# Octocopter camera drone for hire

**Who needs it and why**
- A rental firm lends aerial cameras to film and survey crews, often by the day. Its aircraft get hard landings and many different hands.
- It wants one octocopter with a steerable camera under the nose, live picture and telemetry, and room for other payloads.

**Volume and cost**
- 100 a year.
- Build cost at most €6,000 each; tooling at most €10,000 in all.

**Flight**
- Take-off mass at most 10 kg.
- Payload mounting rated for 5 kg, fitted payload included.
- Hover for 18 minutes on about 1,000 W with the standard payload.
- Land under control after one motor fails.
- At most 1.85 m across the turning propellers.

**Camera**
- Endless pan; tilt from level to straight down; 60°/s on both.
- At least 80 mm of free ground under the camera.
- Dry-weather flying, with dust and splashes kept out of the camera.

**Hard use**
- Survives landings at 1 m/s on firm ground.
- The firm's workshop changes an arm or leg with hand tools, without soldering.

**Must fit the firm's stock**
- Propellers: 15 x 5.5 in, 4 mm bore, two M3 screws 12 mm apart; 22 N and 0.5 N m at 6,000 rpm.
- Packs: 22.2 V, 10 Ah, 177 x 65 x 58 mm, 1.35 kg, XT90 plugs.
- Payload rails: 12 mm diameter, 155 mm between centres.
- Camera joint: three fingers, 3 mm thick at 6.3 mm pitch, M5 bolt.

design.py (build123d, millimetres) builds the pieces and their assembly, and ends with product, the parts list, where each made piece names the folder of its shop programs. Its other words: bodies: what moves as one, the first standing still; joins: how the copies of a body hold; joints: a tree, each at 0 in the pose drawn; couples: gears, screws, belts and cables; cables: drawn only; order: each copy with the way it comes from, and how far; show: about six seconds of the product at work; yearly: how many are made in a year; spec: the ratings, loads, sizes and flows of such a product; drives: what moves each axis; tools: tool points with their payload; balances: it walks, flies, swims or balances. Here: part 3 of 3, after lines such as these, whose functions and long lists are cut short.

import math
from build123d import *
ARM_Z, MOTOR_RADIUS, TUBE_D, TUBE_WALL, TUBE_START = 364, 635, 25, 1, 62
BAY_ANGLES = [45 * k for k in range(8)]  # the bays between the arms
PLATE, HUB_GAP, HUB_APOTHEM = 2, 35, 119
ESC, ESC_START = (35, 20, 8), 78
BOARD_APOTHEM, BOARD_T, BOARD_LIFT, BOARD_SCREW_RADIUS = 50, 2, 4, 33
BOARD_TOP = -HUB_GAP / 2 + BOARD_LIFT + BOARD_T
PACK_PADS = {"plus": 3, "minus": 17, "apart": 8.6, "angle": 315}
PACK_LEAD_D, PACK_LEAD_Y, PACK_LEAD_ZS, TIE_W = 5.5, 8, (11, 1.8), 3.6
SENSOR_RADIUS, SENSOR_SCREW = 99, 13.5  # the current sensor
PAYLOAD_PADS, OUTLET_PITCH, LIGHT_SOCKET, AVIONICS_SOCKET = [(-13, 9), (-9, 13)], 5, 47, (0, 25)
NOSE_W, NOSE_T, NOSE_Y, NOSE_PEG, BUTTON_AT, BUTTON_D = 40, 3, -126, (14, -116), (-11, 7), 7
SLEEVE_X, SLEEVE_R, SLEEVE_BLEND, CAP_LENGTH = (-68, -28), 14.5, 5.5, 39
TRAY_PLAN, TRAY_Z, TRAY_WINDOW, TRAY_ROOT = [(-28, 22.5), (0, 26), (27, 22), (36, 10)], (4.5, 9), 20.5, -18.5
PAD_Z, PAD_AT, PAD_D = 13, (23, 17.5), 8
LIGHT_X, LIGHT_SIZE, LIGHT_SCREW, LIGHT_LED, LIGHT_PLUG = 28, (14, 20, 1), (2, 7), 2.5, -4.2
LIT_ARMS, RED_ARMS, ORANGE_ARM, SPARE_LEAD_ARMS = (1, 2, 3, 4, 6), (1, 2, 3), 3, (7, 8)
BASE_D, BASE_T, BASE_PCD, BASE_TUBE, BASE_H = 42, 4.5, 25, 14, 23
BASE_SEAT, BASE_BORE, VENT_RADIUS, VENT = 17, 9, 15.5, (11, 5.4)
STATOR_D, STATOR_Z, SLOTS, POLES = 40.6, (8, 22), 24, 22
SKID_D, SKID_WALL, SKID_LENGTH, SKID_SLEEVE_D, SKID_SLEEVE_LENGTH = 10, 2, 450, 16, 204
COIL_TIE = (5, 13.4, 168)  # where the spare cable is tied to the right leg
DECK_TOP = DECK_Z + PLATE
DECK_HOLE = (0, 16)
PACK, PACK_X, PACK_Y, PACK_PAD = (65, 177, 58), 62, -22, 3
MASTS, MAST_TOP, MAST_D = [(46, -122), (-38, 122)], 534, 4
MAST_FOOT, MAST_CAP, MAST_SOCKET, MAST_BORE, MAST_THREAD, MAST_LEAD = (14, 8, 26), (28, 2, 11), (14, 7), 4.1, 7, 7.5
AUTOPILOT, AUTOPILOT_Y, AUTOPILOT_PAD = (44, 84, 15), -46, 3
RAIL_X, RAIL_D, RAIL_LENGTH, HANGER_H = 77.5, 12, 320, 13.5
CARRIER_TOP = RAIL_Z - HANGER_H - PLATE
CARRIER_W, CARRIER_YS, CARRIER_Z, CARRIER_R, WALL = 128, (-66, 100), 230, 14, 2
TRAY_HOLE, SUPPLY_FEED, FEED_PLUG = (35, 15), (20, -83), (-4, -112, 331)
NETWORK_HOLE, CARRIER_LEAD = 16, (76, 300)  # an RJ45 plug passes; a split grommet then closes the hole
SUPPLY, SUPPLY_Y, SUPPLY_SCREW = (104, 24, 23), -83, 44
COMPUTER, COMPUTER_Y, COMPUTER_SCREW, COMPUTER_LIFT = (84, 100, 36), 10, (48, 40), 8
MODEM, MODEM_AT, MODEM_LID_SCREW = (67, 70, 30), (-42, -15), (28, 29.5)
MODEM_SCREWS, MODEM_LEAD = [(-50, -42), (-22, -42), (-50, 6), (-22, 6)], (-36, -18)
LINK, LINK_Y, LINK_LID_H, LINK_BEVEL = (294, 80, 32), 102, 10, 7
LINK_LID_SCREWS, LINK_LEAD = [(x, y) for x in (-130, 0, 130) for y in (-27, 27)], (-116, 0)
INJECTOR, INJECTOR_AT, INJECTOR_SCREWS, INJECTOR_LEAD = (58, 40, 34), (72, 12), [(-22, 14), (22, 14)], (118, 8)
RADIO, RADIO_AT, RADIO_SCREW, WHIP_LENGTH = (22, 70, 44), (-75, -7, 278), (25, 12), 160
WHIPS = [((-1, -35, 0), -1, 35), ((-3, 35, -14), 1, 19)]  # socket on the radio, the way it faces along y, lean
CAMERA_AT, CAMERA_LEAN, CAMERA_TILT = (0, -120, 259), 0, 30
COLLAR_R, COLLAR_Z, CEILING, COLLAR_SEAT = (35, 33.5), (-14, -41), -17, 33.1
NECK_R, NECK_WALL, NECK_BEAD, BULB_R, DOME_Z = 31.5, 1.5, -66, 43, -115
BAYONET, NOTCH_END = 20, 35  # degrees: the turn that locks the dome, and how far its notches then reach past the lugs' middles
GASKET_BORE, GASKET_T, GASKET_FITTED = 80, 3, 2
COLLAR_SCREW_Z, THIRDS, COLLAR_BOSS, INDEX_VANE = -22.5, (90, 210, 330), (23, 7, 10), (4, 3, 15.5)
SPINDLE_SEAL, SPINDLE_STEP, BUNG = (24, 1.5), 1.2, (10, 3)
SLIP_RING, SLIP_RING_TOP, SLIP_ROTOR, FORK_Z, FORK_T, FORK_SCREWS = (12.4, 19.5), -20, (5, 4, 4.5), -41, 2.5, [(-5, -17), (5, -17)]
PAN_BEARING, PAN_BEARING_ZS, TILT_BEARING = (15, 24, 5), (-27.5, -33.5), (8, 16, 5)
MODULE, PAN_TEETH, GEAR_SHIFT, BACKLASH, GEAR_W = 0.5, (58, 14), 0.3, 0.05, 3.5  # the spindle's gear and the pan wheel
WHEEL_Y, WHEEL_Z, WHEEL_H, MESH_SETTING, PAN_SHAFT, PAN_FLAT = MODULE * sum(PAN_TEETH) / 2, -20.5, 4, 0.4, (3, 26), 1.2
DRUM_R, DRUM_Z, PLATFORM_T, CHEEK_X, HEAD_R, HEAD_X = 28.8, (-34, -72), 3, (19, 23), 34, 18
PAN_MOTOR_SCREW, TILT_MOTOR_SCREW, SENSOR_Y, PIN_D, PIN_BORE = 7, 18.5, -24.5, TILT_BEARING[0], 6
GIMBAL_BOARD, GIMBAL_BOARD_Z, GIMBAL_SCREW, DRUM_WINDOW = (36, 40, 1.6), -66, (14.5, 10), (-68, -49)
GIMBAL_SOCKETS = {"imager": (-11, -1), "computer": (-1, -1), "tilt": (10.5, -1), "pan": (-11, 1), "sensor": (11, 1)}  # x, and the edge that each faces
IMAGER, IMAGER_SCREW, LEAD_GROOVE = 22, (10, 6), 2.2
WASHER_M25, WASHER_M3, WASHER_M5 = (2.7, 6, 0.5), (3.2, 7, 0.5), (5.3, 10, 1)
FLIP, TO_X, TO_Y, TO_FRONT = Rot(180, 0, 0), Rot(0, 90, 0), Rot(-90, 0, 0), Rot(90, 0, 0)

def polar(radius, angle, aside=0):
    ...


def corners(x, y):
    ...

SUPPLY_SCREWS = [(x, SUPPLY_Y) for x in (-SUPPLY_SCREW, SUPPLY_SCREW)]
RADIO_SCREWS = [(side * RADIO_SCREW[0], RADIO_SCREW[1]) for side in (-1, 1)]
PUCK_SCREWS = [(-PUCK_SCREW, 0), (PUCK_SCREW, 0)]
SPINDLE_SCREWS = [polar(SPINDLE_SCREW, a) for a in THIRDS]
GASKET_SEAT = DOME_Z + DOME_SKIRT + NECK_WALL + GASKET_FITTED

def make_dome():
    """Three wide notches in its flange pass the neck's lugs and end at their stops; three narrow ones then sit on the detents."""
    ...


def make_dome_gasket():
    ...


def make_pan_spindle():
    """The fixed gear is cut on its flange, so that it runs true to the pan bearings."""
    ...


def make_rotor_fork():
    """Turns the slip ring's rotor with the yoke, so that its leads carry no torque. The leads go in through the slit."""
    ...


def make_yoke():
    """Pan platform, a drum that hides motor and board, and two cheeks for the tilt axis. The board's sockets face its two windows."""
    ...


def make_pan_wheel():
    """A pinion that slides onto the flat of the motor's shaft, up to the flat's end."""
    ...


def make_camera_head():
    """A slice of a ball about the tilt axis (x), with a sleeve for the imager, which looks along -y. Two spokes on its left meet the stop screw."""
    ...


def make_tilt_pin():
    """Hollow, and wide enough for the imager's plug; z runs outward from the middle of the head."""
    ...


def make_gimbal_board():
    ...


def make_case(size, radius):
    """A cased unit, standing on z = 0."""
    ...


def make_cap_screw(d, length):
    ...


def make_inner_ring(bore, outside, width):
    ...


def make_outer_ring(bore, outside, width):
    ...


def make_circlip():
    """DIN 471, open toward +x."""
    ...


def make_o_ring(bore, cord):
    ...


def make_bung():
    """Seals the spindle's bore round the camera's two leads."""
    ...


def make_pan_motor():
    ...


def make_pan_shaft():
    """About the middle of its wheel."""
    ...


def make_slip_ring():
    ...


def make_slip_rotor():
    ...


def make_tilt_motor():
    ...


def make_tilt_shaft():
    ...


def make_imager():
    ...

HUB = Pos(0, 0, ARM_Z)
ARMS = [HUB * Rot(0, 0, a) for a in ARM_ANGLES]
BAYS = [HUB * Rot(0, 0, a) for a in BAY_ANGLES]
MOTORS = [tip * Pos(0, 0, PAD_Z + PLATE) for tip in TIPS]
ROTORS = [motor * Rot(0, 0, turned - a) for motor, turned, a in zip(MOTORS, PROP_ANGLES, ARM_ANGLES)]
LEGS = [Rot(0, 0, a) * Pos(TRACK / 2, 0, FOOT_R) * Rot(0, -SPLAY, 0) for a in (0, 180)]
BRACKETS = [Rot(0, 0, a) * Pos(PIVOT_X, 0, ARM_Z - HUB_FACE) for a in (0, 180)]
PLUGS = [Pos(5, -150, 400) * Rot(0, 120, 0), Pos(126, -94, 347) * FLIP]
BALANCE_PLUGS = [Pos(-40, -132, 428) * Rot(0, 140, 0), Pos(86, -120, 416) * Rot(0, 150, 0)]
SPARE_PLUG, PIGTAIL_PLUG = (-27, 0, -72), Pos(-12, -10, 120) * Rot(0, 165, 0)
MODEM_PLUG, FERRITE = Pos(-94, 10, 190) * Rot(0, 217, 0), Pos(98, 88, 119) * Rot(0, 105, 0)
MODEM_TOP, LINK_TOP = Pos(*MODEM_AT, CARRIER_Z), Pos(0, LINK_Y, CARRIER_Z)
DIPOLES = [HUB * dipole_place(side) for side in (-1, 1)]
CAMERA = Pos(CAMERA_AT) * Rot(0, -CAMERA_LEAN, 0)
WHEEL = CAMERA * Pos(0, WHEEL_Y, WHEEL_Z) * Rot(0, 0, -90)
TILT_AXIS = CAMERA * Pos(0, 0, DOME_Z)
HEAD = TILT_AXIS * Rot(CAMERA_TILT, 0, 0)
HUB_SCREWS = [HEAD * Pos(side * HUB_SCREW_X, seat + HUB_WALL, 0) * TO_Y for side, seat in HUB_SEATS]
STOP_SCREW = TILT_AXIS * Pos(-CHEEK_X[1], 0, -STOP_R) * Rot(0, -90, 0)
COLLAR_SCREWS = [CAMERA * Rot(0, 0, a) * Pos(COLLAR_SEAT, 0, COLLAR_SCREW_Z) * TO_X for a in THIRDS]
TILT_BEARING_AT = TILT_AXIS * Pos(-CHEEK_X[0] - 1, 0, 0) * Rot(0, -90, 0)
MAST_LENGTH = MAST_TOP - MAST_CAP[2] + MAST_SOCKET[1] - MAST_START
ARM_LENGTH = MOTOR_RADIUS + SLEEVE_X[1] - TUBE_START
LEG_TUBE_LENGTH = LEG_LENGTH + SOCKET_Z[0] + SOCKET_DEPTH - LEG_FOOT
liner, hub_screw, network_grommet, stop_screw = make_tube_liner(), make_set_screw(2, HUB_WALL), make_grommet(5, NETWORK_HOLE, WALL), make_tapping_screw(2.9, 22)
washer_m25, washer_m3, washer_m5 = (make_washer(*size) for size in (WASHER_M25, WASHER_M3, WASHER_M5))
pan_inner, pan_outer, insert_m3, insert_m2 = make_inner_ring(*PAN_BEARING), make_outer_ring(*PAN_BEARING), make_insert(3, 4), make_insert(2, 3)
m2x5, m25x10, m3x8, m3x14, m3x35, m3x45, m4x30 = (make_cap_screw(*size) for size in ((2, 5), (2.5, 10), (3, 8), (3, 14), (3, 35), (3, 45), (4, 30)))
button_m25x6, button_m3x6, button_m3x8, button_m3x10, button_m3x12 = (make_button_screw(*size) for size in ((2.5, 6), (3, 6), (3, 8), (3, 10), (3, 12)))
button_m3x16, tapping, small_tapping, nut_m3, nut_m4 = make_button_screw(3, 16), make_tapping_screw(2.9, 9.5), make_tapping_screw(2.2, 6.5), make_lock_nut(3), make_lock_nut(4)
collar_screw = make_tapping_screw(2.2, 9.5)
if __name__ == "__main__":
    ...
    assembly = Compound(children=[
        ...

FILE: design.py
        CAMERA * Pos(0, 0, GASKET_SEAT - GASKET_T) * make_dome_gasket(),  # Dome gasket-1
        TILT_AXIS * FLIP * make_dome(),  # Dome-1
        *[place * washer_m25 for place in COLLAR_SCREWS],  # Sealing washer
        *[place * Pos(0, 0, WASHER_M25[2]) * collar_screw for place in COLLAR_SCREWS],  # Collar screw
        CAMERA * make_pan_spindle(),  # Pan spindle-1
        CAMERA * Pos(0, 0, CEILING - SPINDLE_STEP / 2) * make_o_ring(*SPINDLE_SEAL),  # Spindle seal-1
        CAMERA * Pos(0, 0, COLLAR_Z[0]) * make_bung(),  # Cable bung-1
        *[CAMERA * Pos(x, y, COLLAR_Z[0] - WASHER_M25[2]) * washer_m25 for x, y in SPINDLE_SCREWS],  # Sealing washer
        *[CAMERA * Pos(x, y, COLLAR_Z[0]) * button_m25x6 for x, y in SPINDLE_SCREWS],  # Spindle screw
        *[CAMERA * Pos(0, 0, z) * pan_inner for z in PAN_BEARING_ZS],  # Pan bearing inner
        *[CAMERA * Pos(0, 0, z) * pan_outer for z in PAN_BEARING_ZS],  # Pan bearing outer
        CAMERA * Pos(0, 0, PAN_BEARING_ZS[1]) * FLIP * make_circlip(),  # Spindle clip-1
        CAMERA * Pos(0, 0, SLIP_RING_TOP) * make_slip_ring(),  # Slip ring-1
        CAMERA * Pos(0, 0, SLIP_RING_TOP) * make_slip_rotor(),  # Slip ring rotor-1
        CAMERA * Pos(0, 0, FORK_Z) * make_rotor_fork(),  # Rotor fork-1
        *[CAMERA * Pos(x, y, FORK_Z - FORK_T) * FLIP * small_tapping for x, y in FORK_SCREWS],  # Fork screw
        CAMERA * make_yoke(),  # Yoke-1
        CAMERA * Pos(0, WHEEL_Y, DRUM_Z[0] - PLATFORM_T) * make_pan_motor(),  # Pan motor-1
        WHEEL * make_pan_shaft(),  # Pan motor shaft-1
        *[CAMERA * Pos(side * PAN_MOTOR_SCREW, WHEEL_Y, DRUM_Z[0]) * m2x5 for side in (-1, 1)],  # Pan motor screw
        WHEEL * make_pan_wheel(),  # Pan wheel-1
        CAMERA * Pos(0, SENSOR_Y, DRUM_Z[0] - PLATFORM_T) * make_case((5, 4, 3.5), 0.6),  # Pan sensor-1
        CAMERA * Pos(0, 0, GIMBAL_BOARD_Z) * make_gimbal_board(),  # Gimbal board-1
        *[CAMERA * Pos(x, y, GIMBAL_BOARD_Z) * FLIP * small_tapping for x, y in corners(*GIMBAL_SCREW)],  # Gimbal screw
        *[TILT_AXIS * Pos(CHEEK_X[1], side * TILT_MOTOR_SCREW, 0) * TO_X * insert_m2 for side in (-1, 1)],  # Yoke insert
        STOP_SCREW * insert_m2,  # Yoke insert
        STOP_SCREW * make_cap_screw(2, 8),  # Stop screw-1
        TILT_AXIS * Pos(CHEEK_X[1], 0, 0) * TO_X * make_tilt_motor(),  # Tilt motor-1
        HEAD * make_tilt_shaft(),  # Tilt motor shaft-1
        *[TILT_AXIS * Pos(CHEEK_X[1] + 1.5, side * TILT_MOTOR_SCREW, 0) * TO_X * m2x5 for side in (-1, 1)],  # Tilt motor screw
        TILT_BEARING_AT * make_outer_ring(*TILT_BEARING),  # Tilt bearing outer-1
        TILT_BEARING_AT * make_inner_ring(*TILT_BEARING),  # Tilt bearing inner-1
        HEAD * Rot(0, -90, 0) * make_tilt_pin(),  # Tilt pin-1
        HEAD * make_camera_head(),  # Camera head-1
        *[place * insert_m2 for place in HUB_SCREWS],  # Head insert
        *[place * hub_screw for place in HUB_SCREWS],  # Head screw
        HEAD * make_imager(),  # Imager-1
        *[HEAD * Pos(IMAGER / 2 + 2, IMAGER_SCREW[0], side * IMAGER_SCREW[1]) * TO_X * m2x5 for side in (-1, 1)],  # Imager screw
    ])


# ---------------------------------------------------------------- wiring

def point(place, *at):
    return [round(v, 2) for v in (place * Pos(*at)).position]


def way(place, *along):
    return [round(v, 4) for v in (place * Pos(*along)).position - place.position]


def lead(d, finish, points, at=Location(), body="frame", then=None, widest=45):
    """A cable along a line of corners, each rounded as widely as there is room. then: (corner, body) where it passes to another body."""
    points = [Vector(point(at, *p)) for p in points]
    runs = [b - a for a, b in zip(points, points[1:])]
    turns = [0, *(math.tan(math.radians(a.get_angle(b)) / 2) for a, b in zip(runs, runs[1:])), 0]
    room = [run.length / max(turns[k] + turns[k + 1], 1e-6) for k, run in enumerate(runs)]
    through = [(body, points[0], runs[0])]
    for k in range(1, len(runs)):
        body = then[1] if then and k >= then[0] else body
        reach = turns[k] * min(widest, room[k - 1], room[k])
        through += [(body, points[k] + run.normalized() * side * reach, run) for side, run in ((-1, runs[k - 1]), (1, runs[k]))]
    through.append((body, points[-1], runs[-1]))
    apart = [b for a, b in zip([None, *through], through) if a is None or (b[1] - a[1]).length > 0.3]
    return {"d": d, "finish": finish, "through": [[on, [round(v, 2) for v in p], [round(v, 3) for v in run.normalized()]] for on, p, run in apart]}


def ribbon(d, finishes, points, across, *where, **more):
    """Wires side by side."""
    shifts = [Vector(across) * d * (k - (len(finishes) - 1) / 2) for k in range(len(finishes))]
    return [lead(d, finish, [tuple(Vector(p) + shift) for p in points], *where, **more) for finish, shift in zip(finishes, shifts)]


RED, BLACK, WHITE = "#c8281e plastic", "black rubber", "#ececec plastic"
ALONG_X, ALONG_Y = (1, 0, 0), (0, 1, 0)
ESC_TOP = ESC[2] - HUB_GAP / 2
AUTOPILOT_Z, AUTOPILOT_REAR = DECK_TOP + AUTOPILOT_PAD + 6, AUTOPILOT_Y + AUTOPILOT[1] / 2
AUTOPILOT_FRONT = AUTOPILOT_REAR - AUTOPILOT[1]
COMPUTER_Z = CARRIER_Z + WALL + COMPUTER_LIFT


def arm_leads(k):
    """Supply, signal and three phases of drive k, and the lead of its tip light."""
    arm, bay, angle, coil = ARMS[k - 1], BAYS[k - 1], BAY_ANGLES[k - 1], MOTOR_RADIUS - VENT_RADIUS
    leads = [lead(2.6, colour, [(BOARD_APOTHEM - 8, y, BOARD_TOP + 1.4), (58, y, BOARD_TOP + 1.4), (70, y, ESC_TOP - 3), (ESC_START, y, ESC_TOP - 3)], bay)
             for colour, y in ((RED, -OUTLET_PITCH / 2), (BLACK, OUTLET_PITCH / 2))]
    for step in (-1, 0, 1):
        z, y = -1.5 + 2.5 * step, 2.7 * step
        in_bay = [(*polar(r, -22.5), h) for r, h in ((99 + 6 * step, ESC_TOP), (91 + 4 * step, z), (44, z))]
        leads.append(lead(2.4, BLACK, [*in_bay, (42, 0, z), (90, 0, z), (140, y, -3), (coil, y, -3), (coil, y, PAD_Z + PLATE + STATOR_Z[0] - 2.2)], arm, widest=12))
    x, y = 2 * k - 9, DECK_HOLE[1] - 4
    leads.append(lead(1.4, WHITE, [(x, AUTOPILOT_REAR, AUTOPILOT_Z - ARM_Z), (x, y, AUTOPILOT_Z - ARM_Z), (x, y, 4.5), (*polar(40, angle, 4), 4.5),
                                   (*polar(100, angle, 4), 3.5), (*polar(110, angle, 4), ESC_TOP)], HUB, widest=10))
    if k in LIT_ARMS + SPARE_LEAD_ARMS:
        mouth = MOTOR_RADIUS + SLEEVE_X[1]
        start = [(LIGHT_SOCKET, 0, BOARD_TOP + 0.9), (53, 0, BOARD_TOP + 0.9), (59, 0, -8.5), (mouth + 12, 0, -8.5)]
        if k in LIT_ARMS:
            end = [(MOTOR_RADIUS + LIGHT_X + LIGHT_PLUG, 0, z) for z in (-8.5, TRAY_Z[0] - LIGHT_SIZE[2])]
        else:
            end = [(mouth + 13, 0, -35), (MOTOR_RADIUS + SPARE_PLUG[0], 0, SPARE_PLUG[2] + 7)]
        leads += ribbon(1.2, (BLACK, RED if k in LIT_ARMS else BLACK), start + end, ALONG_Y, arm, widest=12)
    return leads


def pack_leads():
    """10 AWG from each pack to its plug, and on through the current sensor's bay to the power board. A tie behind the spacer takes a pull."""
    leads, front = [], PACK_Y - PACK[1] / 2
    for colour, pin, z, pad in zip((RED, BLACK), (-5.5, 5.5), PACK_LEAD_ZS, (PACK_PADS["plus"], PACK_PADS["minus"])):
        drop = pin + 5.5
        left, right = ([point(plug, pin, 0, along) for along in (-44, -26, 26, 38)] for plug in PLUGS)
        leads.append(lead(PACK_LEAD_D, colour, [(-86 + drop, front, 416 - drop), (-90 + drop, -134, 420 - drop), (-84 + drop, -150, 456 - drop), *left[:2]]))
        leads.append(lead(PACK_LEAD_D, colour, [(36, front, 420 - drop), (36, -142, 426 - drop), (92, -146, 448 - drop), (right[0][0], right[0][1], 408), right[1]]))
        for side, outside in ((-1, [*left[2:], (66, -146, 388 - 0.6 * drop), (102, -150, 382 - drop)]),
                              (1, [right[2], (right[2][0], -88, 286), (right[2][0], -138 + drop, 286)])):
            y = side * PACK_PADS["apart"] / 2
            inside = [(178 + (side > 0) * (11 - drop), side * PACK_LEAD_Y, z), (104, side * PACK_LEAD_Y, z), (74, y, max(z, 5.5)), (pad, y, max(z, 5.5)), (pad, y, BOARD_TOP)]
            leads.append(lead(PACK_LEAD_D, colour, outside + [point(BAYS[7], *p) for p in inside], widest=24))
    for plug, x, z in zip(BALANCE_PLUGS, (-62, 60), (448, 444)):
        leads.append(lead(3, WHITE, [(x, front, z - 2), (x, -124, z), point(plug, 0, 0, -14), point(plug, 0, 0, 0)]))
    return leads

def avionics_leads():
    (front_x, front_y), (rear_x, rear_y), z = *MASTS, AUTOPILOT_Z
    return [
        lead(2.5, BLACK, [(12, AUTOPILOT_REAR, z), (10, 22, z), (*AVIONICS_SOCKET, ARM_Z + BOARD_TOP)]),
        *ribbon(1.2, (WHITE, RED, BLACK), [(5, -105, DECK_TOP + 5), (5, -96, DECK_TOP + 6), (5, AUTOPILOT_FRONT, z - 2)], ALONG_X),
        lead(1.2, BLACK, [(front_x, front_y + MAST_LEAD, MAST_TOP), (front_x, front_y + MAST_LEAD, 520), (front_x, front_y + 3, 500), (front_x, front_y + 3, 432),
                          (front_x - 14, front_y + 3, z + 6), (14, front_y + 6, z + 6), (14, AUTOPILOT_FRONT, z + 4)], widest=12),
        *[lead(1.2, BLACK, [point(place, 0, 0, 2), point(place, 0, 0, -3), (side * 5, -141, ARM_Z - 1), (side * 5, -141, DECK_TOP + 5), (side * 5, -127, DECK_TOP + 5)], widest=6)
          for side, place in zip((-1, 1), DIPOLES)],
        lead(2.2, BLACK, [(rear_x, rear_y + MAST_LEAD, MAST_TOP), (rear_x, rear_y + MAST_LEAD, 515), (rear_x + 6, rear_y, 490), (rear_x + 10, rear_y - 4, z + 4),
                          (-15, 80, z + 4), (-15, AUTOPILOT_REAR, z + 4)], widest=20),
        *ribbon(1.2, (RED, BLACK), [(BUTTON_AT[0], NOSE_Y + 14, ARM_Z + BUTTON_AT[1]), (BUTTON_AT[0], -100, ARM_Z + BUTTON_AT[1]), (-3, -74, ARM_Z + 10), (-12, 12, ARM_Z + 10),
                                    (-12, 12, z), (-12, AUTOPILOT_REAR, z)], ALONG_X, widest=10),
        lead(1.6, BLACK, [point(BAYS[7], 95, 13.5, 11.5), point(BAYS[7], 86, 13, 13), point(BAYS[7], 74, 0, 16), (30, -25, ARM_Z + 15), (14, 12, ARM_Z + 12), (14, 12, z), (14, AUTOPILOT_REAR, z)], widest=10),
        lead(2.5, BLACK, [(-10, AUTOPILOT_REAR, z + 4), (-6, 18, z + 4), (-4, 18, ARM_Z + 10), (40, -2, ARM_Z + 10), (80, 0, ARM_Z + 10), (150, 16, ARM_Z + 10), (176, 34, 318),
                          (160, 40, 300), (136, 32, 338), (100, 30, 319), (TRAY_HOLE[0], 26, 330), (TRAY_HOLE[0], 14, 300), (TRAY_HOLE[0], 14, COMPUTER_Z + COMPUTER[2])]),
    ]


def payload_leads():
    injector_z, top = CARRIER_Z - LINK[2] - 34, COMPUTER_Z + COMPUTER[2]
    (plug_x, plug_y, z), (feed_x, feed_y), feed = FEED_PLUG, SUPPLY_FEED, []
    for colour, pad, pin in zip((RED, BLACK), PAYLOAD_PADS, (-2.5, 2.5)):
        feed += [lead(2.6, colour, [(*pad, ARM_Z + BOARD_TOP - BOARD_T), (*pad, z), (plug_x - 30 + pin, plug_y + pin, z), (plug_x - 12, plug_y + pin, z)], widest=12),
                 lead(2.6, colour, [(plug_x + 12, plug_y + pin, z), (feed_x - pin, plug_y + pin, z), (feed_x - pin, feed_y, z), (feed_x - pin, feed_y, CARRIER_TOP)], widest=12)]
    modem = lambda *at: point(MODEM_TOP, *at)
    return feed + [
        lead(3, BLACK, [(-48, -84, CARRIER_TOP - SUPPLY[2]), (-48, -86, 266), (-24, -88, 280), (-24, -76, 284), (-24, -54, 284), (-24, -50, 268), (-24, -40, 266)]),
        lead(2.5, BLACK, [(RADIO_AT[0] + RADIO[0] / 2, RADIO_AT[1], 288), (-35, RADIO_AT[1], 288), (-35, RADIO_AT[1], top)]),
        lead(2.5, BLACK, [(*MODEM_LEAD, COMPUTER_Z), (*MODEM_LEAD, CARRIER_Z - MODEM[2] + WALL + 14.5)]),
        lead(5, "#c8385a plastic", [(-34, 60, 268), (-34, 78, 272), (-42, *CARRIER_LEAD), (-82, *CARRIER_LEAD), (-112, 98, 320), (-134, 102, 284), (LINK_LEAD[0], LINK_Y, 246),
                                   (LINK_LEAD[0], LINK_Y, 214), (-100, LINK_Y, 207)]),
        lead(2.5, RED, [(-40, -78, CARRIER_TOP - SUPPLY[2]), (-40, -76, 262), (-72, -66, 236), (-80, -6, 226), point(MODEM_PLUG, 0, 0, -14), point(MODEM_PLUG, 0, 0, 0)], widest=20),
        lead(3.5, "#7a1f35 plastic", [point(MODEM_PLUG, 0, 0, 26), point(MODEM_PLUG, 0, 0, 48), (-84, 55, 134), (0, 104, 154), (43, 114, 168)]),
        lead(3, BLACK, [modem(-2, 22, -20), modem(-2, 46, -20), (-14, 70, 182), (43, 108, 186)]),
        lead(3, BLACK, [modem(2, 22, -20), modem(2, 46, -20), (0, 66, 190), (43, 120, 190)]),
        lead(2.5, BLACK, [modem(19, 5, -18), modem(27, 5, -18), modem(26, 5, -40), (-20, -10, 150), point(PIGTAIL_PLUG, 0, 0, 0)]),
        lead(3.5, BLACK, [(-COMPUTER[0] / 2, -20, 248), (-88, -20, 248), (-82, -78, 244), (-26, -76, 226), (4, -58, 218), modem(46, -15, -16), modem(19, -15, -16)]),
        lead(3.5, BLACK, [(69, 115, injector_z), (52, 110, 136), (72, 98, 110), point(FERRITE, 0, 0, -8), point(FERRITE, 0, 0, 0)]),
        lead(3.5, BLACK, [point(FERRITE, 0, 0, 32), (158, 72, 104), (184, 58, 134), (166, 50, 190), (126, 52, 188), (114, 58, 146), (146, 62, 112), (168, 66, 146), (152, 52, 190),
                          (118, 50, 184), (110, 56, 142), (146, 54, 104), (176, 44, 140), (166, 36, 194), (200, 38, 176), (224, 40, 142), (184, 40, 144),
                          *[point(LEGS[0], *COIL_TIE[:2], COIL_TIE[2] + along) for along in (-18, 22)], (196, 28, 225)]),
        lead(3.5, BLACK, [(78, 125, injector_z), (72, 120, 132), (106, 115, 114), (130, 110, 150), *[point(LINK_TOP, x, INJECTOR_LEAD[1], z) for x, z in ((INJECTOR_LEAD[0], -48), (INJECTOR_LEAD[0], -18), (100, -18))]]),
    ]


def camera_leads():
    under, over, mouth = DRUM_Z[0] - PLATFORM_T, -52, GIMBAL_BOARD_Z + GIMBAL_BOARD[2] + 1.5

    def into(name):
        """Over the board's edge, and back into the socket there."""
        x, edge = GIMBAL_SOCKETS[name]
        return [(x, edge * (GIMBAL_BOARD[1] / 2 + out), z) for out, z in ((5.5, over), (5.5, mouth), (0, mouth))]

    down = lambda x: [point(CAMERA, x, 0, z) for z in (2, SLIP_RING_TOP)]
    return [
        lead(1.7, BLACK, [(0, COMPUTER_Y - COMPUTER[1] / 2, CAMERA_AT[2] + 1), (-1, -90, CAMERA_AT[2] + 1), *down(-0.85)], widest=12),
        lead(1.7, BLACK, [(34, SUPPLY_Y, CARRIER_TOP - SUPPLY[2]), (34, SUPPLY_Y, CAMERA_AT[2] + 1), (3, -98, CAMERA_AT[2] + 1), *down(0.85)], widest=12),
        *ribbon(1.7, (BLACK, BLACK), [(0, 0, SLIP_RING_TOP - SLIP_RING[1] - SLIP_ROTOR[2]), (0, 0, over), *into("computer")], ALONG_X, CAMERA, "yoke", widest=8),
        *ribbon(1.2, (RED, BLACK), [(-9.4, WHEEL_Y, -43), (-16, WHEEL_Y, -43), *into("pan")], (1, 1, 0), CAMERA, "yoke", widest=8),
        lead(1.2, BLACK, [(0, SENSOR_Y, under), (0, SENSOR_Y, -47), (20, -14, -47), (21, 10, -47), *into("sensor")], CAMERA, "yoke", widest=8),
        *ribbon(1.2, (RED, BLACK), [(28, 0, DOME_Z + 14), (25.3, 0, -84), (25.3, 0, over), (9.5, 0, over), *into("tilt")], (1, 1, 0), CAMERA, "yoke", widest=8),
        lead(1.5, BLACK, [(-IMAGER / 2, 0, DOME_Z), (-16, 0, DOME_Z), (-33, 0, DOME_Z), (-33, 0, -100), (-25.3, 0, -84), (-25.3, 0, over), (-9.5, 0, over), *into("imager")],
             CAMERA, "head", then=(2, "yoke"), widest=8),
    ]


# ---------------------------------------------------------------- order of assembly

ABOVE, BELOW, FRONT, REAR, LEFT, RIGHT = [0, 0, 1], [0, 0, -1], [0, -1, 0], [0, 1, 0], [-1, 0, 0], [1, 0, 0]


def copies(piece, count, first=1):
    return [f"{piece}-{k}" for k in range(first, first + count)]


def share(piece, count, k):
    """The copies that belong to the k-th of several like groups."""
    return copies(piece, count, (k - 1) * count + 1)


def put(names, side=None, travel=30):
    step = {"put": [names] if isinstance(names, str) else names}
    return {**step, "from": side, "travel": travel} if side else step


def group(name, *steps):
    return {"group": name, "steps": list(steps)}


def mount_of(k):
    number = k - (k > ORANGE_ARM)
    return ("Orange motor mount-1", "Orange mount cap-1") if k == ORANGE_ARM else (f"Motor mount-{number}", f"Mount cap-{number}")


def lens_of(k):
    number = LIT_ARMS.index(k) + 1
    return f"Red lens-{number}" if k in RED_ARMS else f"Green lens-{number - len(RED_ARMS)}"


def propeller_of(k):
    return f"Propeller {'CCW' if k % 2 else 'CW'}-{(k + 1) // 2}"


def arm_steps(k):
    rotor, (mount, cap) = ROTORS[k - 1], mount_of(k)
    lower, upper = zip(share("Motor bearing outer", 2, k), share("Motor bearing inner", 2, k))
    light = []
    if k in LIT_ARMS:
        number = LIT_ARMS.index(k) + 1
        light = [put(f"Light board-{number}", BELOW), put(share("Light screw", 2, number), BELOW), put(lens_of(k), BELOW)]
    return [
        group(f"rotor {k}", put(f"Bell-{k}"), put(f"Motor shaft-{k}", BELOW, 45), put(f"Set screw-{k}", way(rotor, 0, 1, 0)), put(f"Flux ring-{k}", BELOW), put(f"Magnet ring-{k}", BELOW),
              put(f"Wave washer-{k}", BELOW)),
        group(f"tube {k}", put(f"Arm tube-{k}"), *[put(liner, way(ARMS[k - 1], side, 0, 0), 15) for liner, side in zip(share("Tube liner", 2, k), (-1, 1))]),
        group(f"arm {k}", put(f"Motor base-{k}"), put(list(lower), BELOW), put(list(upper), ABOVE), put(f"Stator-{k}", ABOVE), put(f"@rotor {k}", ABOVE, 40),
              put(f"Shaft clip-{k}", way(rotor, -1, 0, 0)), put(f"Motor plate-{k}", BELOW), put(share("Motor screw", 4, k), BELOW), put(f"Wire sleeve-{k}", BELOW),
              put(mount, BELOW), put(share("Plate screw", 4, k), ABOVE, 45), *light, put(f"Mount key screw-{k}", ABOVE), put(f"@tube {k}", BELOW), put(cap, BELOW),
              put(share("Cap screw", 4, k), ABOVE)),
    ]


def leg_steps(k):
    leg, bracket = LEGS[k - 1], BRACKETS[k - 1]
    ends = [put(f"{piece}-{2 * k - 1 + end}", way(leg, 0, 1 - 2 * end, 0), travel) for piece, travel in (("Skid bush", 150), ("Foot", 30)) for end in (0, 1)]
    return [
        group(f"leg {k}", put(f"Tee-{k}"), put(f"Skid sleeve-{k}", REAR, 140), put(f"Leg tube-{k}", way(leg, 0, 0, 1), 60),
              put(f"Tee washer-{k}", way(leg, 1, 0, 0)), put(f"Tee bolt-{k}", way(leg, 1, 0, 0), 40), put(f"Tee washer-{k + 2}", way(leg, -1, 0, 0)),
              put(f"Tee nut-{k}", way(leg, -1, 0, 0)), put(f"Leg socket-{k}", way(leg, 0, 0, 1), 45), *ends[:2], put(f"Skid rod-{k}", REAR, 350), *ends[2:]),
        put(f"@leg {k}", way(leg, 0, 0, -1), 50), put(share("Leg bolt", 2, k), way(bracket, 0, -1, 0), 38), put(share("Leg nut", 2, k), way(bracket, 0, 1, 0), 12),
    ]


def hanger_steps(first):
    return [group(f"hanger {k}", put(f"Rail hanger-{k}"), put(f"Grommet-{k}", REAR, 15)) for k in range(first, first + 4)]


def camera_steps():
    up, down, right, left = (way(CAMERA, *along) for along in ((0, 0, 1), (0, 0, -1), (1, 0, 0), (-1, 0, 0)))
    outward, behind = [way(CAMERA, *polar(1, a), 0) for a in THIRDS], way(HEAD, 0, 1, 0)
    return [
        group("pan drive", put(["Pan motor-1", "Pan motor shaft-1"]), put("Pan wheel-1", up, 10)),
        group("head", put("Camera head-1"), put(copies("Head insert", 2), behind, 35), put("Imager-1", behind, 70), put(copies("Imager screw", 2), right, 15)),
        group("gimbal", put("Yoke-1"), put(copies("Yoke insert", 2), right, 10), put("Yoke insert-3", left, 10), put(["Pan bearing outer-1", "Pan bearing inner-1"], up),
              put(["Pan bearing outer-2", "Pan bearing inner-2"], down, 110),
              put("Pan sensor-1", up), put("Pan spindle-1", up), put("Spindle seal-1", up), put("Spindle clip-1", down, 110),
              put(["Slip ring-1", "Slip ring rotor-1"], down, 125), put("Rotor fork-1", down, 105), put(copies("Fork screw", 2), down, 105),
              put("@pan drive", down, 125), put(copies("Pan motor screw", 2), up),
              put("Gimbal board-1", down, 85), put(copies("Gimbal screw", 4), down, 85), put(["Tilt bearing outer-1", "Tilt bearing inner-1"], left, 15),
              put("@head", down, 70), put("Tilt pin-1", left, 25), put(["Tilt motor-1", "Tilt motor shaft-1"], right, 25), put(copies("Tilt motor screw", 2), right),
              put(copies("Head screw", 2), behind, 35), put("Stop screw-1", left, 15)),
        group("camera", put("Camera housing-1"), put("Neck seal-1", down, 35), put("Cover neck-1", down, 35), put("Dome gasket-1", down, 15),
              *[put(f"{piece}-{k}", side, 15) for k, side in enumerate(outward, 1) for piece in ("Sealing washer", "Collar screw")],
              put("@gimbal", down, 115), put(copies("Sealing washer", 3, 4), up), put(copies("Spindle screw", 3), up), put("Cable bung-1", up),
              {**put("Dome-1", down, 50), "turn": {"at": point(TILT_AXIS, 0, 0, 0), "axis": up, "angle": -BAYONET}}),
    ]


ARM_NUMBERS = range(1, 9)
ORDER = [
    *[step for k in ARM_NUMBERS for step in arm_steps(k)], *hanger_steps(1),
    put("Lower plate-1"), put("Feed grommet-1", ABOVE, 10), put(copies("Root clamp", 16), ABOVE), put(copies("Clamp screw", 16), BELOW),
    put(copies("Leg bracket", 2), BELOW), put(copies("Hub spacer", 8, 9), ABOVE), put(copies("Bracket screw", 8), BELOW, 40),
    *[put(f"@hanger {k}", BELOW) for k in range(1, 5)], put(copies("Hanger screw", 8), ABOVE),
    put(copies("Hub spacer", 8), ABOVE), put(copies("Spacer screw", 8), BELOW),
    put(copies("Board spacer", 4), ABOVE, 45), put("Power board-1", ABOVE, 45), put(copies("Board screw", 4), ABOVE, 45), put(copies("Board nut", 4), BELOW),
    put(copies("Motor controller", 8), ABOVE, 45),
    group("nose", put("Nose panel-1"), put("Arming switch-1", FRONT), put("Switch nut-1", REAR), put("Tie mount-1", FRONT),
          *[put(f"Control antenna-{k}", way(place, 0, 0, 1), 15) for k, place in enumerate(DIPOLES, 1)]), put("@nose", ABOVE, 100),
    put("Current sensor-1", ABOVE), {"put": ["Lead tie-1"], "in_place": "tied"},  # the sensor comes with the board: it is threaded on the leads before they are soldered
    group("hub top", put("Upper plate-1"), put(copies("Root clamp", 16, 17), BELOW), put(copies("Clamp screw", 8, 17), ABOVE), put(copies("Root key screw", 8), ABOVE)),
    put("@hub top", ABOVE), put(copies("Sensor screw", 2), ABOVE), put(copies("Spacer screw", 12, 9), ABOVE), put(copies("Clamp bolt", 32), ABOVE, 55),
    *[put(f"@arm {k}", way(arm, 1, 0, 0), 70) for k, arm in enumerate(ARMS, 1)], put(copies("Clamp nut", 32), BELOW, 45),  # each arm slides into its two slack rings, up to its key
    *leg_steps(1), *leg_steps(2),
    group("compass", put("Position receiver-1"), put("Mast cap-2", BELOW), put(copies("Receiver screw", 2), BELOW)),
    group("deck", put("Deck-1"), put("Feed grommet-2", ABOVE, 10), put(copies("Mast foot", 2), ABOVE), put(copies("Mast screw", 2), BELOW), put(copies("Mast key screw", 2), BELOW),
          put(copies("Mast rod", 2), ABOVE), put("Mast cap-1", ABOVE), put("Mast antenna-1", ABOVE), put("@compass", ABOVE),
          put([*copies("Pack pad", 2), "Damping pad-1", "Control receiver-1"], ABOVE), put("Flight controller-1", ABOVE)),
    put(copies("Deck spacer", 4), ABOVE), put("@deck", ABOVE), put(copies("Deck screw", 4), ABOVE),
    *camera_steps(), *hanger_steps(5),
    group("modem lid", put("Modem lid-1"), put("Modem-1", ABOVE)),
    group("modem", put("Modem case-1"), put("@modem lid", BELOW), put(copies("Modem screw", 4), BELOW)),
    group("link lid", put("Link lid-1"), put("Network grommet-2", ABOVE, 10)),
    group("link", put("Link case-1"), put("Injector grommet-1", BELOW, 10), put("Link injector-1", BELOW), put(copies("Injector screw", 2), ABOVE), put("Video link-1", ABOVE),
          put("@link lid", ABOVE), put(copies("Link screw", 6), BELOW, 50)),
    group("radio", put("Telemetry radio-1"), put("Whip antenna-1", FRONT), put("Whip antenna-2", REAR)),
    group("tray", put("Payload tray-1"), *[put(f"@hanger {k}", ABOVE) for k in range(5, 9)], put(copies("Hanger screw", 8, 9), BELOW),
          put("Payload supply-1", BELOW), put(copies("Tray screw", 2, 5), ABOVE), put("Tie mount-2", FRONT)),
    group("payload", put("Carrier-1"), put(copies("Carrier insert", 4), ABOVE), put("@modem", BELOW), put("@link", BELOW), put(copies("Floor screw", 8), ABOVE, 100),
          put("@radio", LEFT), put(copies("Radio screw", 2), RIGHT), put("Network grommet-1", LEFT, 10),
          put("Payload computer-1", ABOVE, 90), put(copies("Computer screw", 4), ABOVE, 90), put("@camera", BELOW, 40),
          put("Knuckle washer-1", FRONT, 12), put("Knuckle bolt-1", FRONT, 35), put("Knuckle washer-2", REAR, 12), put("Knuckle nut-1", REAR, 12),
          put("@tray", ABOVE, 40), put(copies("Tray screw", 4), ABOVE)),
    put("@payload", BELOW, 350), put(copies("Rail stop", 2), [-0.98, 0, -0.2], 60), put(copies("Rail stop", 2, 3), [0.98, 0, -0.2], 60), put(copies("Rail", 2), FRONT, 340),
    put(copies("Rail screw", 2), LEFT, 40), put(copies("Rail screw", 2, 3), RIGHT, 40), put(copies("Rail cap", 2), REAR), put([*copies("Rail cap", 2, 3), "Payload plug-1"], FRONT),
    put("Battery pack-1", LEFT, 80), put("Battery pack-2", RIGHT, 80), {"put": copies("Strap", 4), "in_place": "threaded"}, {"put": ["Coil tie-1"], "in_place": "tied"},
    put(["Battery plug-1", *copies("Balance plug", 2)], ABOVE, 200), put(["Battery plug-2", *copies("Spare plug", 2), "Modem plug-1", "Pigtail plug-1", "Ferrite-1"], BELOW, 400),
    put([propeller_of(k) for k in ARM_NUMBERS], ABOVE), put(copies("Propeller washer", 8), ABOVE), put(copies("Propeller screw", 16), ABOVE),
]


# ---------------------------------------------------------------- joins

def arm_joins(k):
    outer, inner, (mount, cap), tube = share("Motor bearing outer", 2, k), share("Motor bearing inner", 2, k), mount_of(k), f"Arm tube-{k}"
    return [
        *[[clamp, tube, "clamp"] for clamp in share("Root clamp", 2, k) + share("Root clamp", 2, k + 8) + [mount, cap]],
        *[[liner, tube, "press"] for liner in share("Tube liner", 2, k)],
        *[[ring, f"Motor base-{k}", "press"] for ring in outer],
        *[[ring, f"Motor shaft-{k}", "press"] for ring in inner],  # push fits, so that the rotor lifts out once its clip is off
        [f"Stator-{k}", f"Motor base-{k}", "glue"], [f"Motor shaft-{k}", f"Bell-{k}", "press"], [f"Flux ring-{k}", f"Bell-{k}", "glue"],
        [f"Magnet ring-{k}", f"Flux ring-{k}", "glue"], [f"Wire sleeve-{k}", f"Motor base-{k}", "glue"],
        [f"Motor controller-{k}", "Lower plate-1", "glue"],  # heat-conducting tape, which peels off for a change
        *([[lens_of(k), f"Light board-{LIT_ARMS.index(k) + 1}", "glue"]] if k in LIT_ARMS else []),
    ]


def leg_joins(k):
    return [
        [f"Leg tube-{k}", f"Leg socket-{k}", "glue"], [f"Tee-{k}", f"Leg tube-{k}", "glue"], [f"Tee-{k}", f"Skid sleeve-{k}", "glue"],
        *[[bush, f"{tube}-{k}", "glue"] for bush in share("Skid bush", 2, k) for tube in ("Skid sleeve", "Skid rod")],
        *[[foot, f"Skid rod-{k}", "press"] for foot in share("Foot", 2, k)],
    ]


# Screws in metal threads and inserts are set with medium threadlocker; through bolts have lock nuts.
JOINS = [
    *[join for k in ARM_NUMBERS for join in arm_joins(k)], *leg_joins(1), *leg_joins(2),
    *[[f"Mast rod-{k}", f"Mast {end}-{k}", "glue"] for k in (1, 2) for end in ("foot", "cap")],  # bonded in a jig that holds the screw holes of foot and cap in line
    *[[name, "Nose panel-1", "glue"] for name in copies("Control antenna", 2)],
    *[[f"Grommet-{k}", f"Rail-{(k - 1) // 2 % 2 + 1}", "press"] for k in range(1, 9)],
    *[[grommet, hole, "press"] for grommet, hole in zip([*copies("Grommet", 8), *copies("Feed grommet", 2), *copies("Network grommet", 2), "Injector grommet-1"],
                                                       [*copies("Rail hanger", 8), "Lower plate-1", "Deck-1", "Carrier-1", "Link lid-1", "Link case-1"])],  # buttoned in, held by their lips
    *[[f"Rail cap-{k}", f"Rail-{2 - k % 2}", "press"] for k in range(1, 5)],
    *[[f"Strap-{k}", other, "tie"] for k in range(1, 5) for other in (f"Battery pack-{(k + 1) // 2}", "Deck-1")],  # drawn tight through a buckle, closed by hook and loop
    ["Coil tie-1", "Leg tube-1", "tie"],
    *[[insert, f"{piece}-1", "press"] for piece, name, count in (("Carrier", "Carrier insert", 4), ("Yoke", "Yoke insert", 3), ("Camera head", "Head insert", 2))
      for insert in copies(name, count)],  # knurled, and melted in
    *[[ring, seat, "press"] for ring, seat in zip([*copies("Pan bearing inner", 2), "Tilt bearing inner-1"], ("Pan spindle-1", "Pan spindle-1", "Tilt pin-1"))],  # push fits
    ["Cable bung-1", "Pan spindle-1", "press"], ["Pan wheel-1", "Pan motor shaft-1", "glue"], ["Slip ring-1", "Pan spindle-1", "glue"], ["Dome-1", "Cover neck-1", "snap"],
    *[[name, "Yoke-1", "glue"] for name in (*copies("Pan bearing outer", 2), "Tilt bearing outer-1", "Pan sensor-1")],
    *[[a, b, "glue"] for a, b in (  # double-sided tape, which peels off for a change
        ("Tie mount-1", "Nose panel-1"), ("Tie mount-2", "Payload supply-1"), ("Pack pad-1", "Deck-1"), ("Pack pad-2", "Deck-1"),
        ("Damping pad-1", "Deck-1"), ("Flight controller-1", "Damping pad-1"), ("Control receiver-1", "Deck-1"), ("Mast antenna-1", "Mast cap-1"),
        ("Modem-1", "Modem lid-1"), ("Video link-1", "Link case-1"), ("Dome gasket-1", "Cover neck-1"))],
]


# ---------------------------------------------------------------- pieces

def made(name, material, finish, folder=None):
    return name, {"folder": folder or name.lower().replace(" ", "_"), "material": material, "finish": finish}


def unit(name, bought, finish, grams, **more):
    return name, {"bought": bought, "finish": finish, "grams": grams, **more}


def carbon(name, d, length, wall=TUBE_WALL, work=""):
    grams = round(1.55e-3 * math.pi * wall * (d - wall) * length, 1)
    size = f"tube {d} x {d - 2 * wall}" if wall < d / 2 else f"rod {d}"
    return unit(name, f"carbon fibre {size}, {length:g} long{work}", "#151517 plastic", grams, material="carbon fibre")


def tapped(d, pitch, start, end, male=False):
    return {"male": male, "d": d, "pitch": pitch, "from": list(start), "to": list(end)}


ALUMINIUM, HARD_ALUMINIUM = "aluminium 6061-T6", "aluminium 7075-T6"
ANODISED, CARBON, DARK, PALE = "black anodised", "#1a1a1c plastic", "black plastic", "#e4e6df plastic"
FASTENERS = {
    "ISO4762 M2x5": ("Light screw", "Pan motor screw", "Tilt motor screw", "Imager screw", "Mast key screw", "Receiver screw", "Sensor screw"), "ISO4762 M2.5x10": ("Cap screw",), "ISO4762 M3x8": ("Plate screw",),
    "ISO4762 M2x8": ("Stop screw",), "ISO4762 M3x14": ("Board screw", "Bracket screw"), "ISO4762 M3x35": ("Tee bolt",), "ISO4762 M3x45": ("Clamp bolt",), "ISO4762 M4x30": ("Leg bolt",), "ISO4762 M5x25": ("Knuckle bolt",),
    "ISO7380 M2.5x6": ("Spindle screw",), "ISO7380 M3x6": ("Motor screw", "Hanger screw", "Tray screw", "Clamp screw", "Mount key screw", "Injector screw", "Radio screw"),
    "ISO7380 M3x8": ("Spacer screw", "Mast screw"), "ISO7380 M3x10": ("Root key screw",), "ISO7380 M3x12": ("Propeller screw",), "ISO7380 M3x16": ("Deck screw",), "ISO4026 M3x6": ("Set screw",),
    "TAPPING 2.9x9.5": ("Computer screw", "Floor screw", "Modem screw", "Link screw"), "TAPPING 2.9x22": ("Rail screw",), "TAPPING 2.2x6.5": ("Gimbal screw", "Fork screw"), "TAPPING 2.2x9.5": ("Collar screw",),
    "ISO10511 M3": ("Clamp nut", "Board nut", "Tee nut"), "ISO10511 M4": ("Leg nut",), "ISO7040 M5": ("Knuckle nut",), "DIN6799 3.2": ("Shaft clip",),
    "ISO4026 M2x4": ("Head screw",), "ISO7089 M3": ("Tee washer",), "ISO7089 M5": ("Knuckle washer",),
}
STANDARD = {
    "INSERT M3x4": ("Carrier insert",), "INSERT M2x3": ("Yoke insert", "Head insert"), "NYLON M2.5": ("Sealing washer",), "BEARING 6802": ("Pan bearing inner", "Pan bearing outer"),
    "BEARING 688": ("Tilt bearing inner", "Tilt bearing outer"), "ORING 63x2": ("Neck seal",), "ORING 24x1.5": ("Spindle seal",),
}
MOTOR_KIT = "frameless outrunner motor kit 4114, 24 slots, 22 poles, 320 rpm/V, 22.2 V 450 W"
PAN_MOTOR, TILT_MOTOR = "stepper motor 20 mm, 24 ohm 0.2 A a phase, 0.015 N m", "flat stepper motor 28 mm with absolute magnetic encoder, 20 ohm 0.3 A a phase, 0.03 N m"
CAPSULE = "capsule slip ring 12.4 x 19.5, 8 ways, 2 A"
PIECES = dict([
    *[made(name, HARD_ALUMINIUM, ANODISED) for name in ("Lower plate", "Upper plate", "Deck", "Motor plate", "Payload tray")],
    *[made(name, ALUMINIUM, ANODISED) for name in ("Root clamp", "Hub spacer", "Deck spacer", "Motor mount", "Mount cap", "Motor base", "Bell", "Propeller washer",
                                                    "Leg bracket", "Leg socket", "Mast foot", "Mast cap", "Rail hanger", "Skid bush")],
    made("Orange motor mount", ALUMINIUM, "#e0641e anodised", "motor_mount"), made("Orange mount cap", ALUMINIUM, "#e0641e anodised", "mount_cap"),
    *[made(name, ALUMINIUM, "aluminium") for name in ("Pan spindle", "Tilt pin")], made("Pan wheel", "brass C360", "brass"),
    made("Flux ring", "mild steel S235", "black paint"), made("Motor shaft", "hardened shaft steel", "steel"),
    made("Foot", "rubber EPDM", BLACK), made("Pack pad", "rubber EPDM", BLACK), made("Damping pad", "foam", "dark grey foam"), made("Dome gasket", "foam", "dark grey foam"),
    *[made(name, "PA12", DARK) for name in ("Nose panel", "Tee", "Rail stop", "Modem case", "Modem lid", "Yoke", "Rotor fork", "Camera head")],
    *[made(name, "PA12", PALE) for name in ("Carrier", "Link case", "Link lid", "Camera housing")],
    made("Red lens", "resin", "#ff2a3c plastic", "light_lens"), made("Green lens", "resin", "#35e6a0 plastic", "light_lens"),
    made("Cover neck", "resin", "clear"), made("Dome", "PC", "clear"),
    made("Power board", "FR4", "blue"), made("Light board", "FR4", "black"), made("Gimbal board", "FR4", "green"),
    carbon("Arm tube", TUBE_D, ARM_LENGTH, work=", notched and drilled"), carbon("Leg tube", TUBE_D, LEG_TUBE_LENGTH, work=", drilled"), carbon("Skid sleeve", SKID_SLEEVE_D, SKID_SLEEVE_LENGTH),
    carbon("Skid rod", SKID_D, SKID_LENGTH, SKID_WALL), carbon("Rail", RAIL_D, RAIL_LENGTH, work=", drilled"), carbon("Mast rod", MAST_D, MAST_LENGTH, MAST_D / 2),
    unit("Stator", MOTOR_KIT, "copper", 88), unit("Magnet ring", MOTOR_KIT, "steel", 16),
    *[unit(f"Propeller {hand}", f"carbon-epoxy propeller 15 x 5.5 {hand}, balanced, 4 mm bore, screws 12 apart", CARBON, 26, material="carbon fibre") for hand in ("CW", "CCW")],
    unit("Wave washer", "wave spring washer for bearing preload 4.1 x 5.8, free height 1.2", "steel", 0.02, material="spring steel"),
    unit("Motor bearing inner", "ball bearing 694ZZ 4 x 11 x 4", "steel", 0.5), unit("Motor bearing outer", "ball bearing 694ZZ 4 x 11 x 4", "steel", 1.3),
    unit("Motor controller", "brushless motor controller (ESC) 22.2 V 35 A with XT30 lead and bullet sockets", "#2458b8 plastic", 14),
    unit("Battery pack", "lithium polymer battery pack 6S 22.2 V 10 Ah 25 C with protection board and thermistor", "#c4c6c8 plastic", 1350),
    unit("Strap", "hook-and-loop strap 20 x 400 with buckle", "black fabric", 10, material="fabric"),
    unit("Battery plug", "XT90 anti-spark plug and socket, 90 A", "#e0b020 plastic", 16),
    unit("Modem plug", "JST-RCY plug and socket, 2 pins", "#f05a32 plastic", 2),
    unit("Balance plug", "JST-XH balance plug, 7 pins", "white plastic", 2), unit("Spare plug", "JST-RCY plug, 2 pins", DARK, 1),
    unit("Pigtail plug", "SMA plug", "steel", 1.5), unit("Ferrite", "ferrite cable sleeve 15 x 32", DARK, 18),
    unit("Current sensor", "Hall current sensor 200 A, 5 V", DARK, 8, threads=[tapped(2, 0.4, (0, y, 0), (0, y, -4)) for y in (-SENSOR_SCREW, SENSOR_SCREW)]),
    unit("Arming switch", "push switch M7 for panels, 5 V", DARK, 2, threads=[tapped(BUTTON_D, 0.75, (0, 0, 0), (0, 0, -7), male=True)]),
    unit("Switch nut", "panel nut M7 x 0.75", "steel", 0.4, threads=[tapped(BUTTON_D, 0.75, (0, 0, 0), (0, 0, 2))]),
    unit("Tie mount", "self-adhesive cable tie mount 19 x 19", "white plastic", 1), unit("Board spacer", "nylon spacer 3.2 x 6 x 4", "white plastic", 0.1, material="PA6"),
    unit("Flight controller", "flight controller with gyroscopes, accelerometers, barometer, back-up GNSS receiver and buzzer, 5 V 2.5 W", "#d86a1c plastic", 45),
    unit("Control receiver", "radio control receiver 2.4 GHz with two aerial inputs, 5 V 0.5 W", DARK, 14), unit("Control antenna", "sleeve dipole antenna 2.4 GHz, 4 x 70", DARK, 2),
    unit("Mast antenna", "GNSS patch antenna 17 x 17", "#5a2a44 plastic", 4), unit("Payload plug", "XT30 plug and socket, 15 A", "#e0b020 plastic", 2),
    unit("Position receiver", "GNSS receiver with compass, 5 V 0.5 W", "#2c2e30 plastic", 45, threads=[tapped(2, 0.4, (x, y, 0), (x, y, 4)) for x, y in PUCK_SCREWS]),
    unit("Grommet", "rubber grommet 12 x 16 x 6", BLACK, 1.2, material="rubber"), unit("Rail cap", "rubber end cap 12", BLACK, 1, material="rubber"),
    unit("Wire sleeve", "neoprene cable sleeve 7 x 1, 7 long", BLACK, 0.2, material="rubber"), unit("Tube liner", "slit rubber bush 20 x 23.5 x 8", BLACK, 1.1, material="rubber"),
    unit("Feed grommet", "open rubber grommet 37 x 40 x 2", BLACK, 1.8, material="rubber"), unit("Cable bung", "split rubber cable bung 10, two leads", BLACK, 0.4, material="rubber"),
    *[unit(name, f"split rubber grommet {d} x 16 x 2", BLACK, 1.2, material="rubber") for name, d in (("Network grommet", 5), ("Injector grommet", 3.5))],
    *[unit(name, "nylon cable tie 3.6 x 150", DARK, 0.5, material="PA6") for name in ("Lead tie", "Coil tie")],
    unit("Payload supply", "DC-DC converter 22.2 V to 12 V 4 A", DARK, 110, threads=[tapped(3, 0.5, (x, 0, 0), (x, 0, -6)) for x, _ in SUPPLY_SCREWS]),
    unit("Payload computer", "fanless embedded computer 12 V 8 W", "aluminium", 340), unit("Modem", "data modem 5 V 1 W", "aluminium", 30),
    unit("Video link", "5 GHz video link radio with panel antenna, 12 V 4 W", "green plastic", 140),
    unit("Link injector", "passive PoE injector 12 V 1 A", DARK, 55, threads=[tapped(3, 0.5, (x, -y, 0), (x, -y, 6)) for x, y in INJECTOR_SCREWS]),
    unit("Telemetry radio", "telemetry radio 915 MHz, 5 V 1 W", "#2c2e30 plastic", 75,
         threads=[tapped(6.35, 0.706, at, (at[0], at[1] + 8 * facing, at[2]), male=True) for at, facing, _ in WHIPS]
         + [tapped(3, 0.5, (RADIO[0] / 2, y, z), (RADIO[0] / 2 - 6, y, z)) for y, z in RADIO_SCREWS]),
    unit("Whip antenna", "whip antenna 915 MHz, SMA", DARK, 14, threads=[tapped(6.35, 0.706, (0, 0, 2), (0, 0, 8))]),
    unit("Pan motor", PAN_MOTOR, "steel", 32, threads=[tapped(2, 0.4, (x, 0, 0), (x, 0, -4)) for x in (-PAN_MOTOR_SCREW, PAN_MOTOR_SCREW)]),
    unit("Pan motor shaft", PAN_MOTOR, "steel", 0.5), unit("Tilt motor", TILT_MOTOR, "blackened steel", 38), unit("Tilt motor shaft", TILT_MOTOR, "steel", 2),
    unit("Pan sensor", "reflective optical sensor, 5 V", DARK, 0.2), unit("Slip ring", CAPSULE, DARK, 4), unit("Slip ring rotor", CAPSULE, DARK, 1),
    unit("Spindle clip", "circlip DIN 471 15 x 1", "blackened steel", 0.7, material="spring steel", flexible=True),
    unit("Imager", "camera module 22 x 22 with lens, 5 V 1 W", DARK, 24,
         threads=[tapped(2, 0.4, (IMAGER / 2, IMAGER_SCREW[0], z), (IMAGER / 2 - 4, IMAGER_SCREW[0], z)) for z in (-IMAGER_SCREW[1], IMAGER_SCREW[1])]),
    *[(name, {"bought": size, "finish": "blackened steel"}) for size, names in FASTENERS.items() for name in names],
    *[(name, {"bought": size}) for size, names in STANDARD.items() for name in names],
])
SPIN = {f"rotor {k}": 1800 for k in ARM_NUMBERS}

product = {
    "name": "Octocopter with dome camera",
    "yearly": 100,
    "pieces": PIECES,
    "bodies": {
        "frame": ["Lower plate-1"],
        **{f"rotor {k}": [*[f"{piece}-{k}" for piece in ("Bell", "Motor shaft", "Shaft clip", "Wave washer", "Set screw", "Flux ring", "Magnet ring", "Propeller washer")],
                          propeller_of(k), *share("Motor bearing inner", 2, k), *share("Propeller screw", 2, k)] for k in ARM_NUMBERS},
        "yoke": ["Yoke-1", "Pan motor-1", "Pan sensor-1", "Gimbal board-1", "Tilt motor-1", "Tilt bearing outer-1", "Stop screw-1", "Slip ring rotor-1", "Rotor fork-1",
                 *copies("Gimbal screw", 4), *copies("Yoke insert", 3), *[name for piece in ("Fork screw", "Pan bearing outer", "Pan motor screw", "Tilt motor screw") for name in copies(piece, 2)]],
        "pan wheel": ["Pan motor shaft-1", "Pan wheel-1"],
        "head": ["Camera head-1", "Imager-1", "Tilt pin-1", "Tilt bearing inner-1", "Tilt motor shaft-1",
                 *[name for piece in ("Imager screw", "Head insert", "Head screw") for name in copies(piece, 2)]],
    },
    "joins": JOINS,
    "joints": [
        *[{"name": f"rotor {k}", "type": "hinge", "on": "frame", "moves": f"rotor {k}", "at": point(MOTORS[k - 1], 0, 0, BASE_H / 2), "axis": ABOVE if k % 2 else BELOW} for k in ARM_NUMBERS],
        {"name": "pan", "type": "hinge", "on": "frame", "moves": "yoke", "at": point(CAMERA, 0, 0, PAN_BEARING_ZS[0]), "axis": way(CAMERA, 0, 0, 1)},
        {"name": "pan wheel", "type": "hinge", "on": "yoke", "moves": "pan wheel", "at": point(WHEEL, 0, 0, -20), "axis": way(CAMERA, 0, 0, 1)},
        {"name": "tilt", "type": "hinge", "on": "yoke", "moves": "head", "at": point(TILT_AXIS, 0, 0, 0), "axis": way(CAMERA, 1, 0, 0), "range": [-CAMERA_TILT, 90 - CAMERA_TILT]},
    ],
    "couples": [{"follows": "pan wheel", "drive": "pan", "ratio": PAN_TEETH[0] / PAN_TEETH[1], "between": ["Pan wheel-1", "Pan spindle-1"]}],
    "drives": [
        *[{"joint": f"rotor {k}", "by": [f"Stator-{k}", f"Magnet ring-{k}"], "rated": 0.3, "peak": 0.5, "speed": 36000, "brake": False} for k in ARM_NUMBERS],
        {"joint": "pan", "by": ["Pan motor-1", "Pan motor shaft-1"], "rated": 0.05, "peak": 0.05, "speed": 60, "brake": False},
        {"joint": "tilt", "by": ["Tilt motor-1", "Tilt motor shaft-1"], "rated": 0.03, "peak": 0.03, "speed": 60, "brake": False},
    ],
    # The frame's two ratings hold together: rails and tray bear 5 kg, the fitted payload included, and take-off is limited to 10 kg in all.
    # With both packs and this payload, that limit leaves 1 kg to add in flight. Another load bolts to the tray in the carrier's place.
    "tools": [{"on": "Payload tray-1", "at": [0, 0, CARRIER_TOP], "payload_kg": 5}],
    "balances": True,  # it flies
    # Rails:
    #   22.2 V, 45 A in hover, 140 A peak: two packs, XT90 plugs, 10 AWG, current sensor, power board.
    #   5 V 2 A, avionics: a fused converter on the power board, for flight controller, both receivers and current sensor only.
    #   5 V 1 A, lights: a second fused converter. It feeds the tip lights through a resettable fuse, and backs up the avionics through a diode.
    #   12 V 4 A: payload supply, on a fused outlet of the power board and an XT30 plug, for the computer (0.9 A), by the red lead for the injector and its
    #     video link (0.4 A), and through the slip ring for the gimbal board and both steppers (0.7 A).
    #   5 V 2 A, camera: a converter on the gimbal board, for its controller, pan sensor, tilt encoder and imager (0.25 A).
    #   5 V 1.5 A: the computer's ports, for modem and telemetry radio (0.4 A).
    # Rotor motors 1 to 8 (17 A peak): a 35 A controller each, on an XT30 outlet; three 16 AWG phases in the arm; a white signal pair from the
    #   flight controller. They have no encoder or brake.
    # Pan and tilt steppers: a current-regulated driver each on the gimbal board, at 128 microsteps. The pan sensor, the tilt motor's encoder and the
    #   imager plug into that board; its supply and data cross the slip ring, so pan is endless. Pan counts from the index vane, and tilt is read
    #   from its encoder; the stop screw lies just beyond its range. At rest both hold with a third of their current.
    # Arming switch, current sensor, position and control receivers and the back-up GNSS patch: inputs of the flight controller, a lead each. The control
    #   receiver listens on two dipoles under the nose. The switch or the radio's motor-cut stops all eight drives; pulling both plugs isolates them.
    "cables": [*[cable for k in ARM_NUMBERS for cable in arm_leads(k)], *pack_leads(), *avionics_leads(), *payload_leads(), *camera_leads()],
    "order": ORDER,
    "show": [
        {"light": True, "seconds": 0.4},
        {"move": {**SPIN, "pan": -100, "tilt": -25}, "seconds": 2, "steady": True},
        {"move": {**{name: 2 * turn for name, turn in SPIN.items()}, "pan": 100, "tilt": 20}, "seconds": 2, "steady": True},
        {"move": {**{name: 3 * turn for name, turn in SPIN.items()}, "pan": 0, "tilt": 55}, "seconds": 2, "steady": True},
    ],
    "spec": {
        "grams": 9000,
        "volts": 22.2, "watts": 1000, "run_hours": 0.3,  # in hover
        "loads": [{"on": f"Motor plate-{k}", "newtons": 22, "way": ABOVE} for k in ARM_NUMBERS],  # full thrust, at 6000 rpm
    },
}
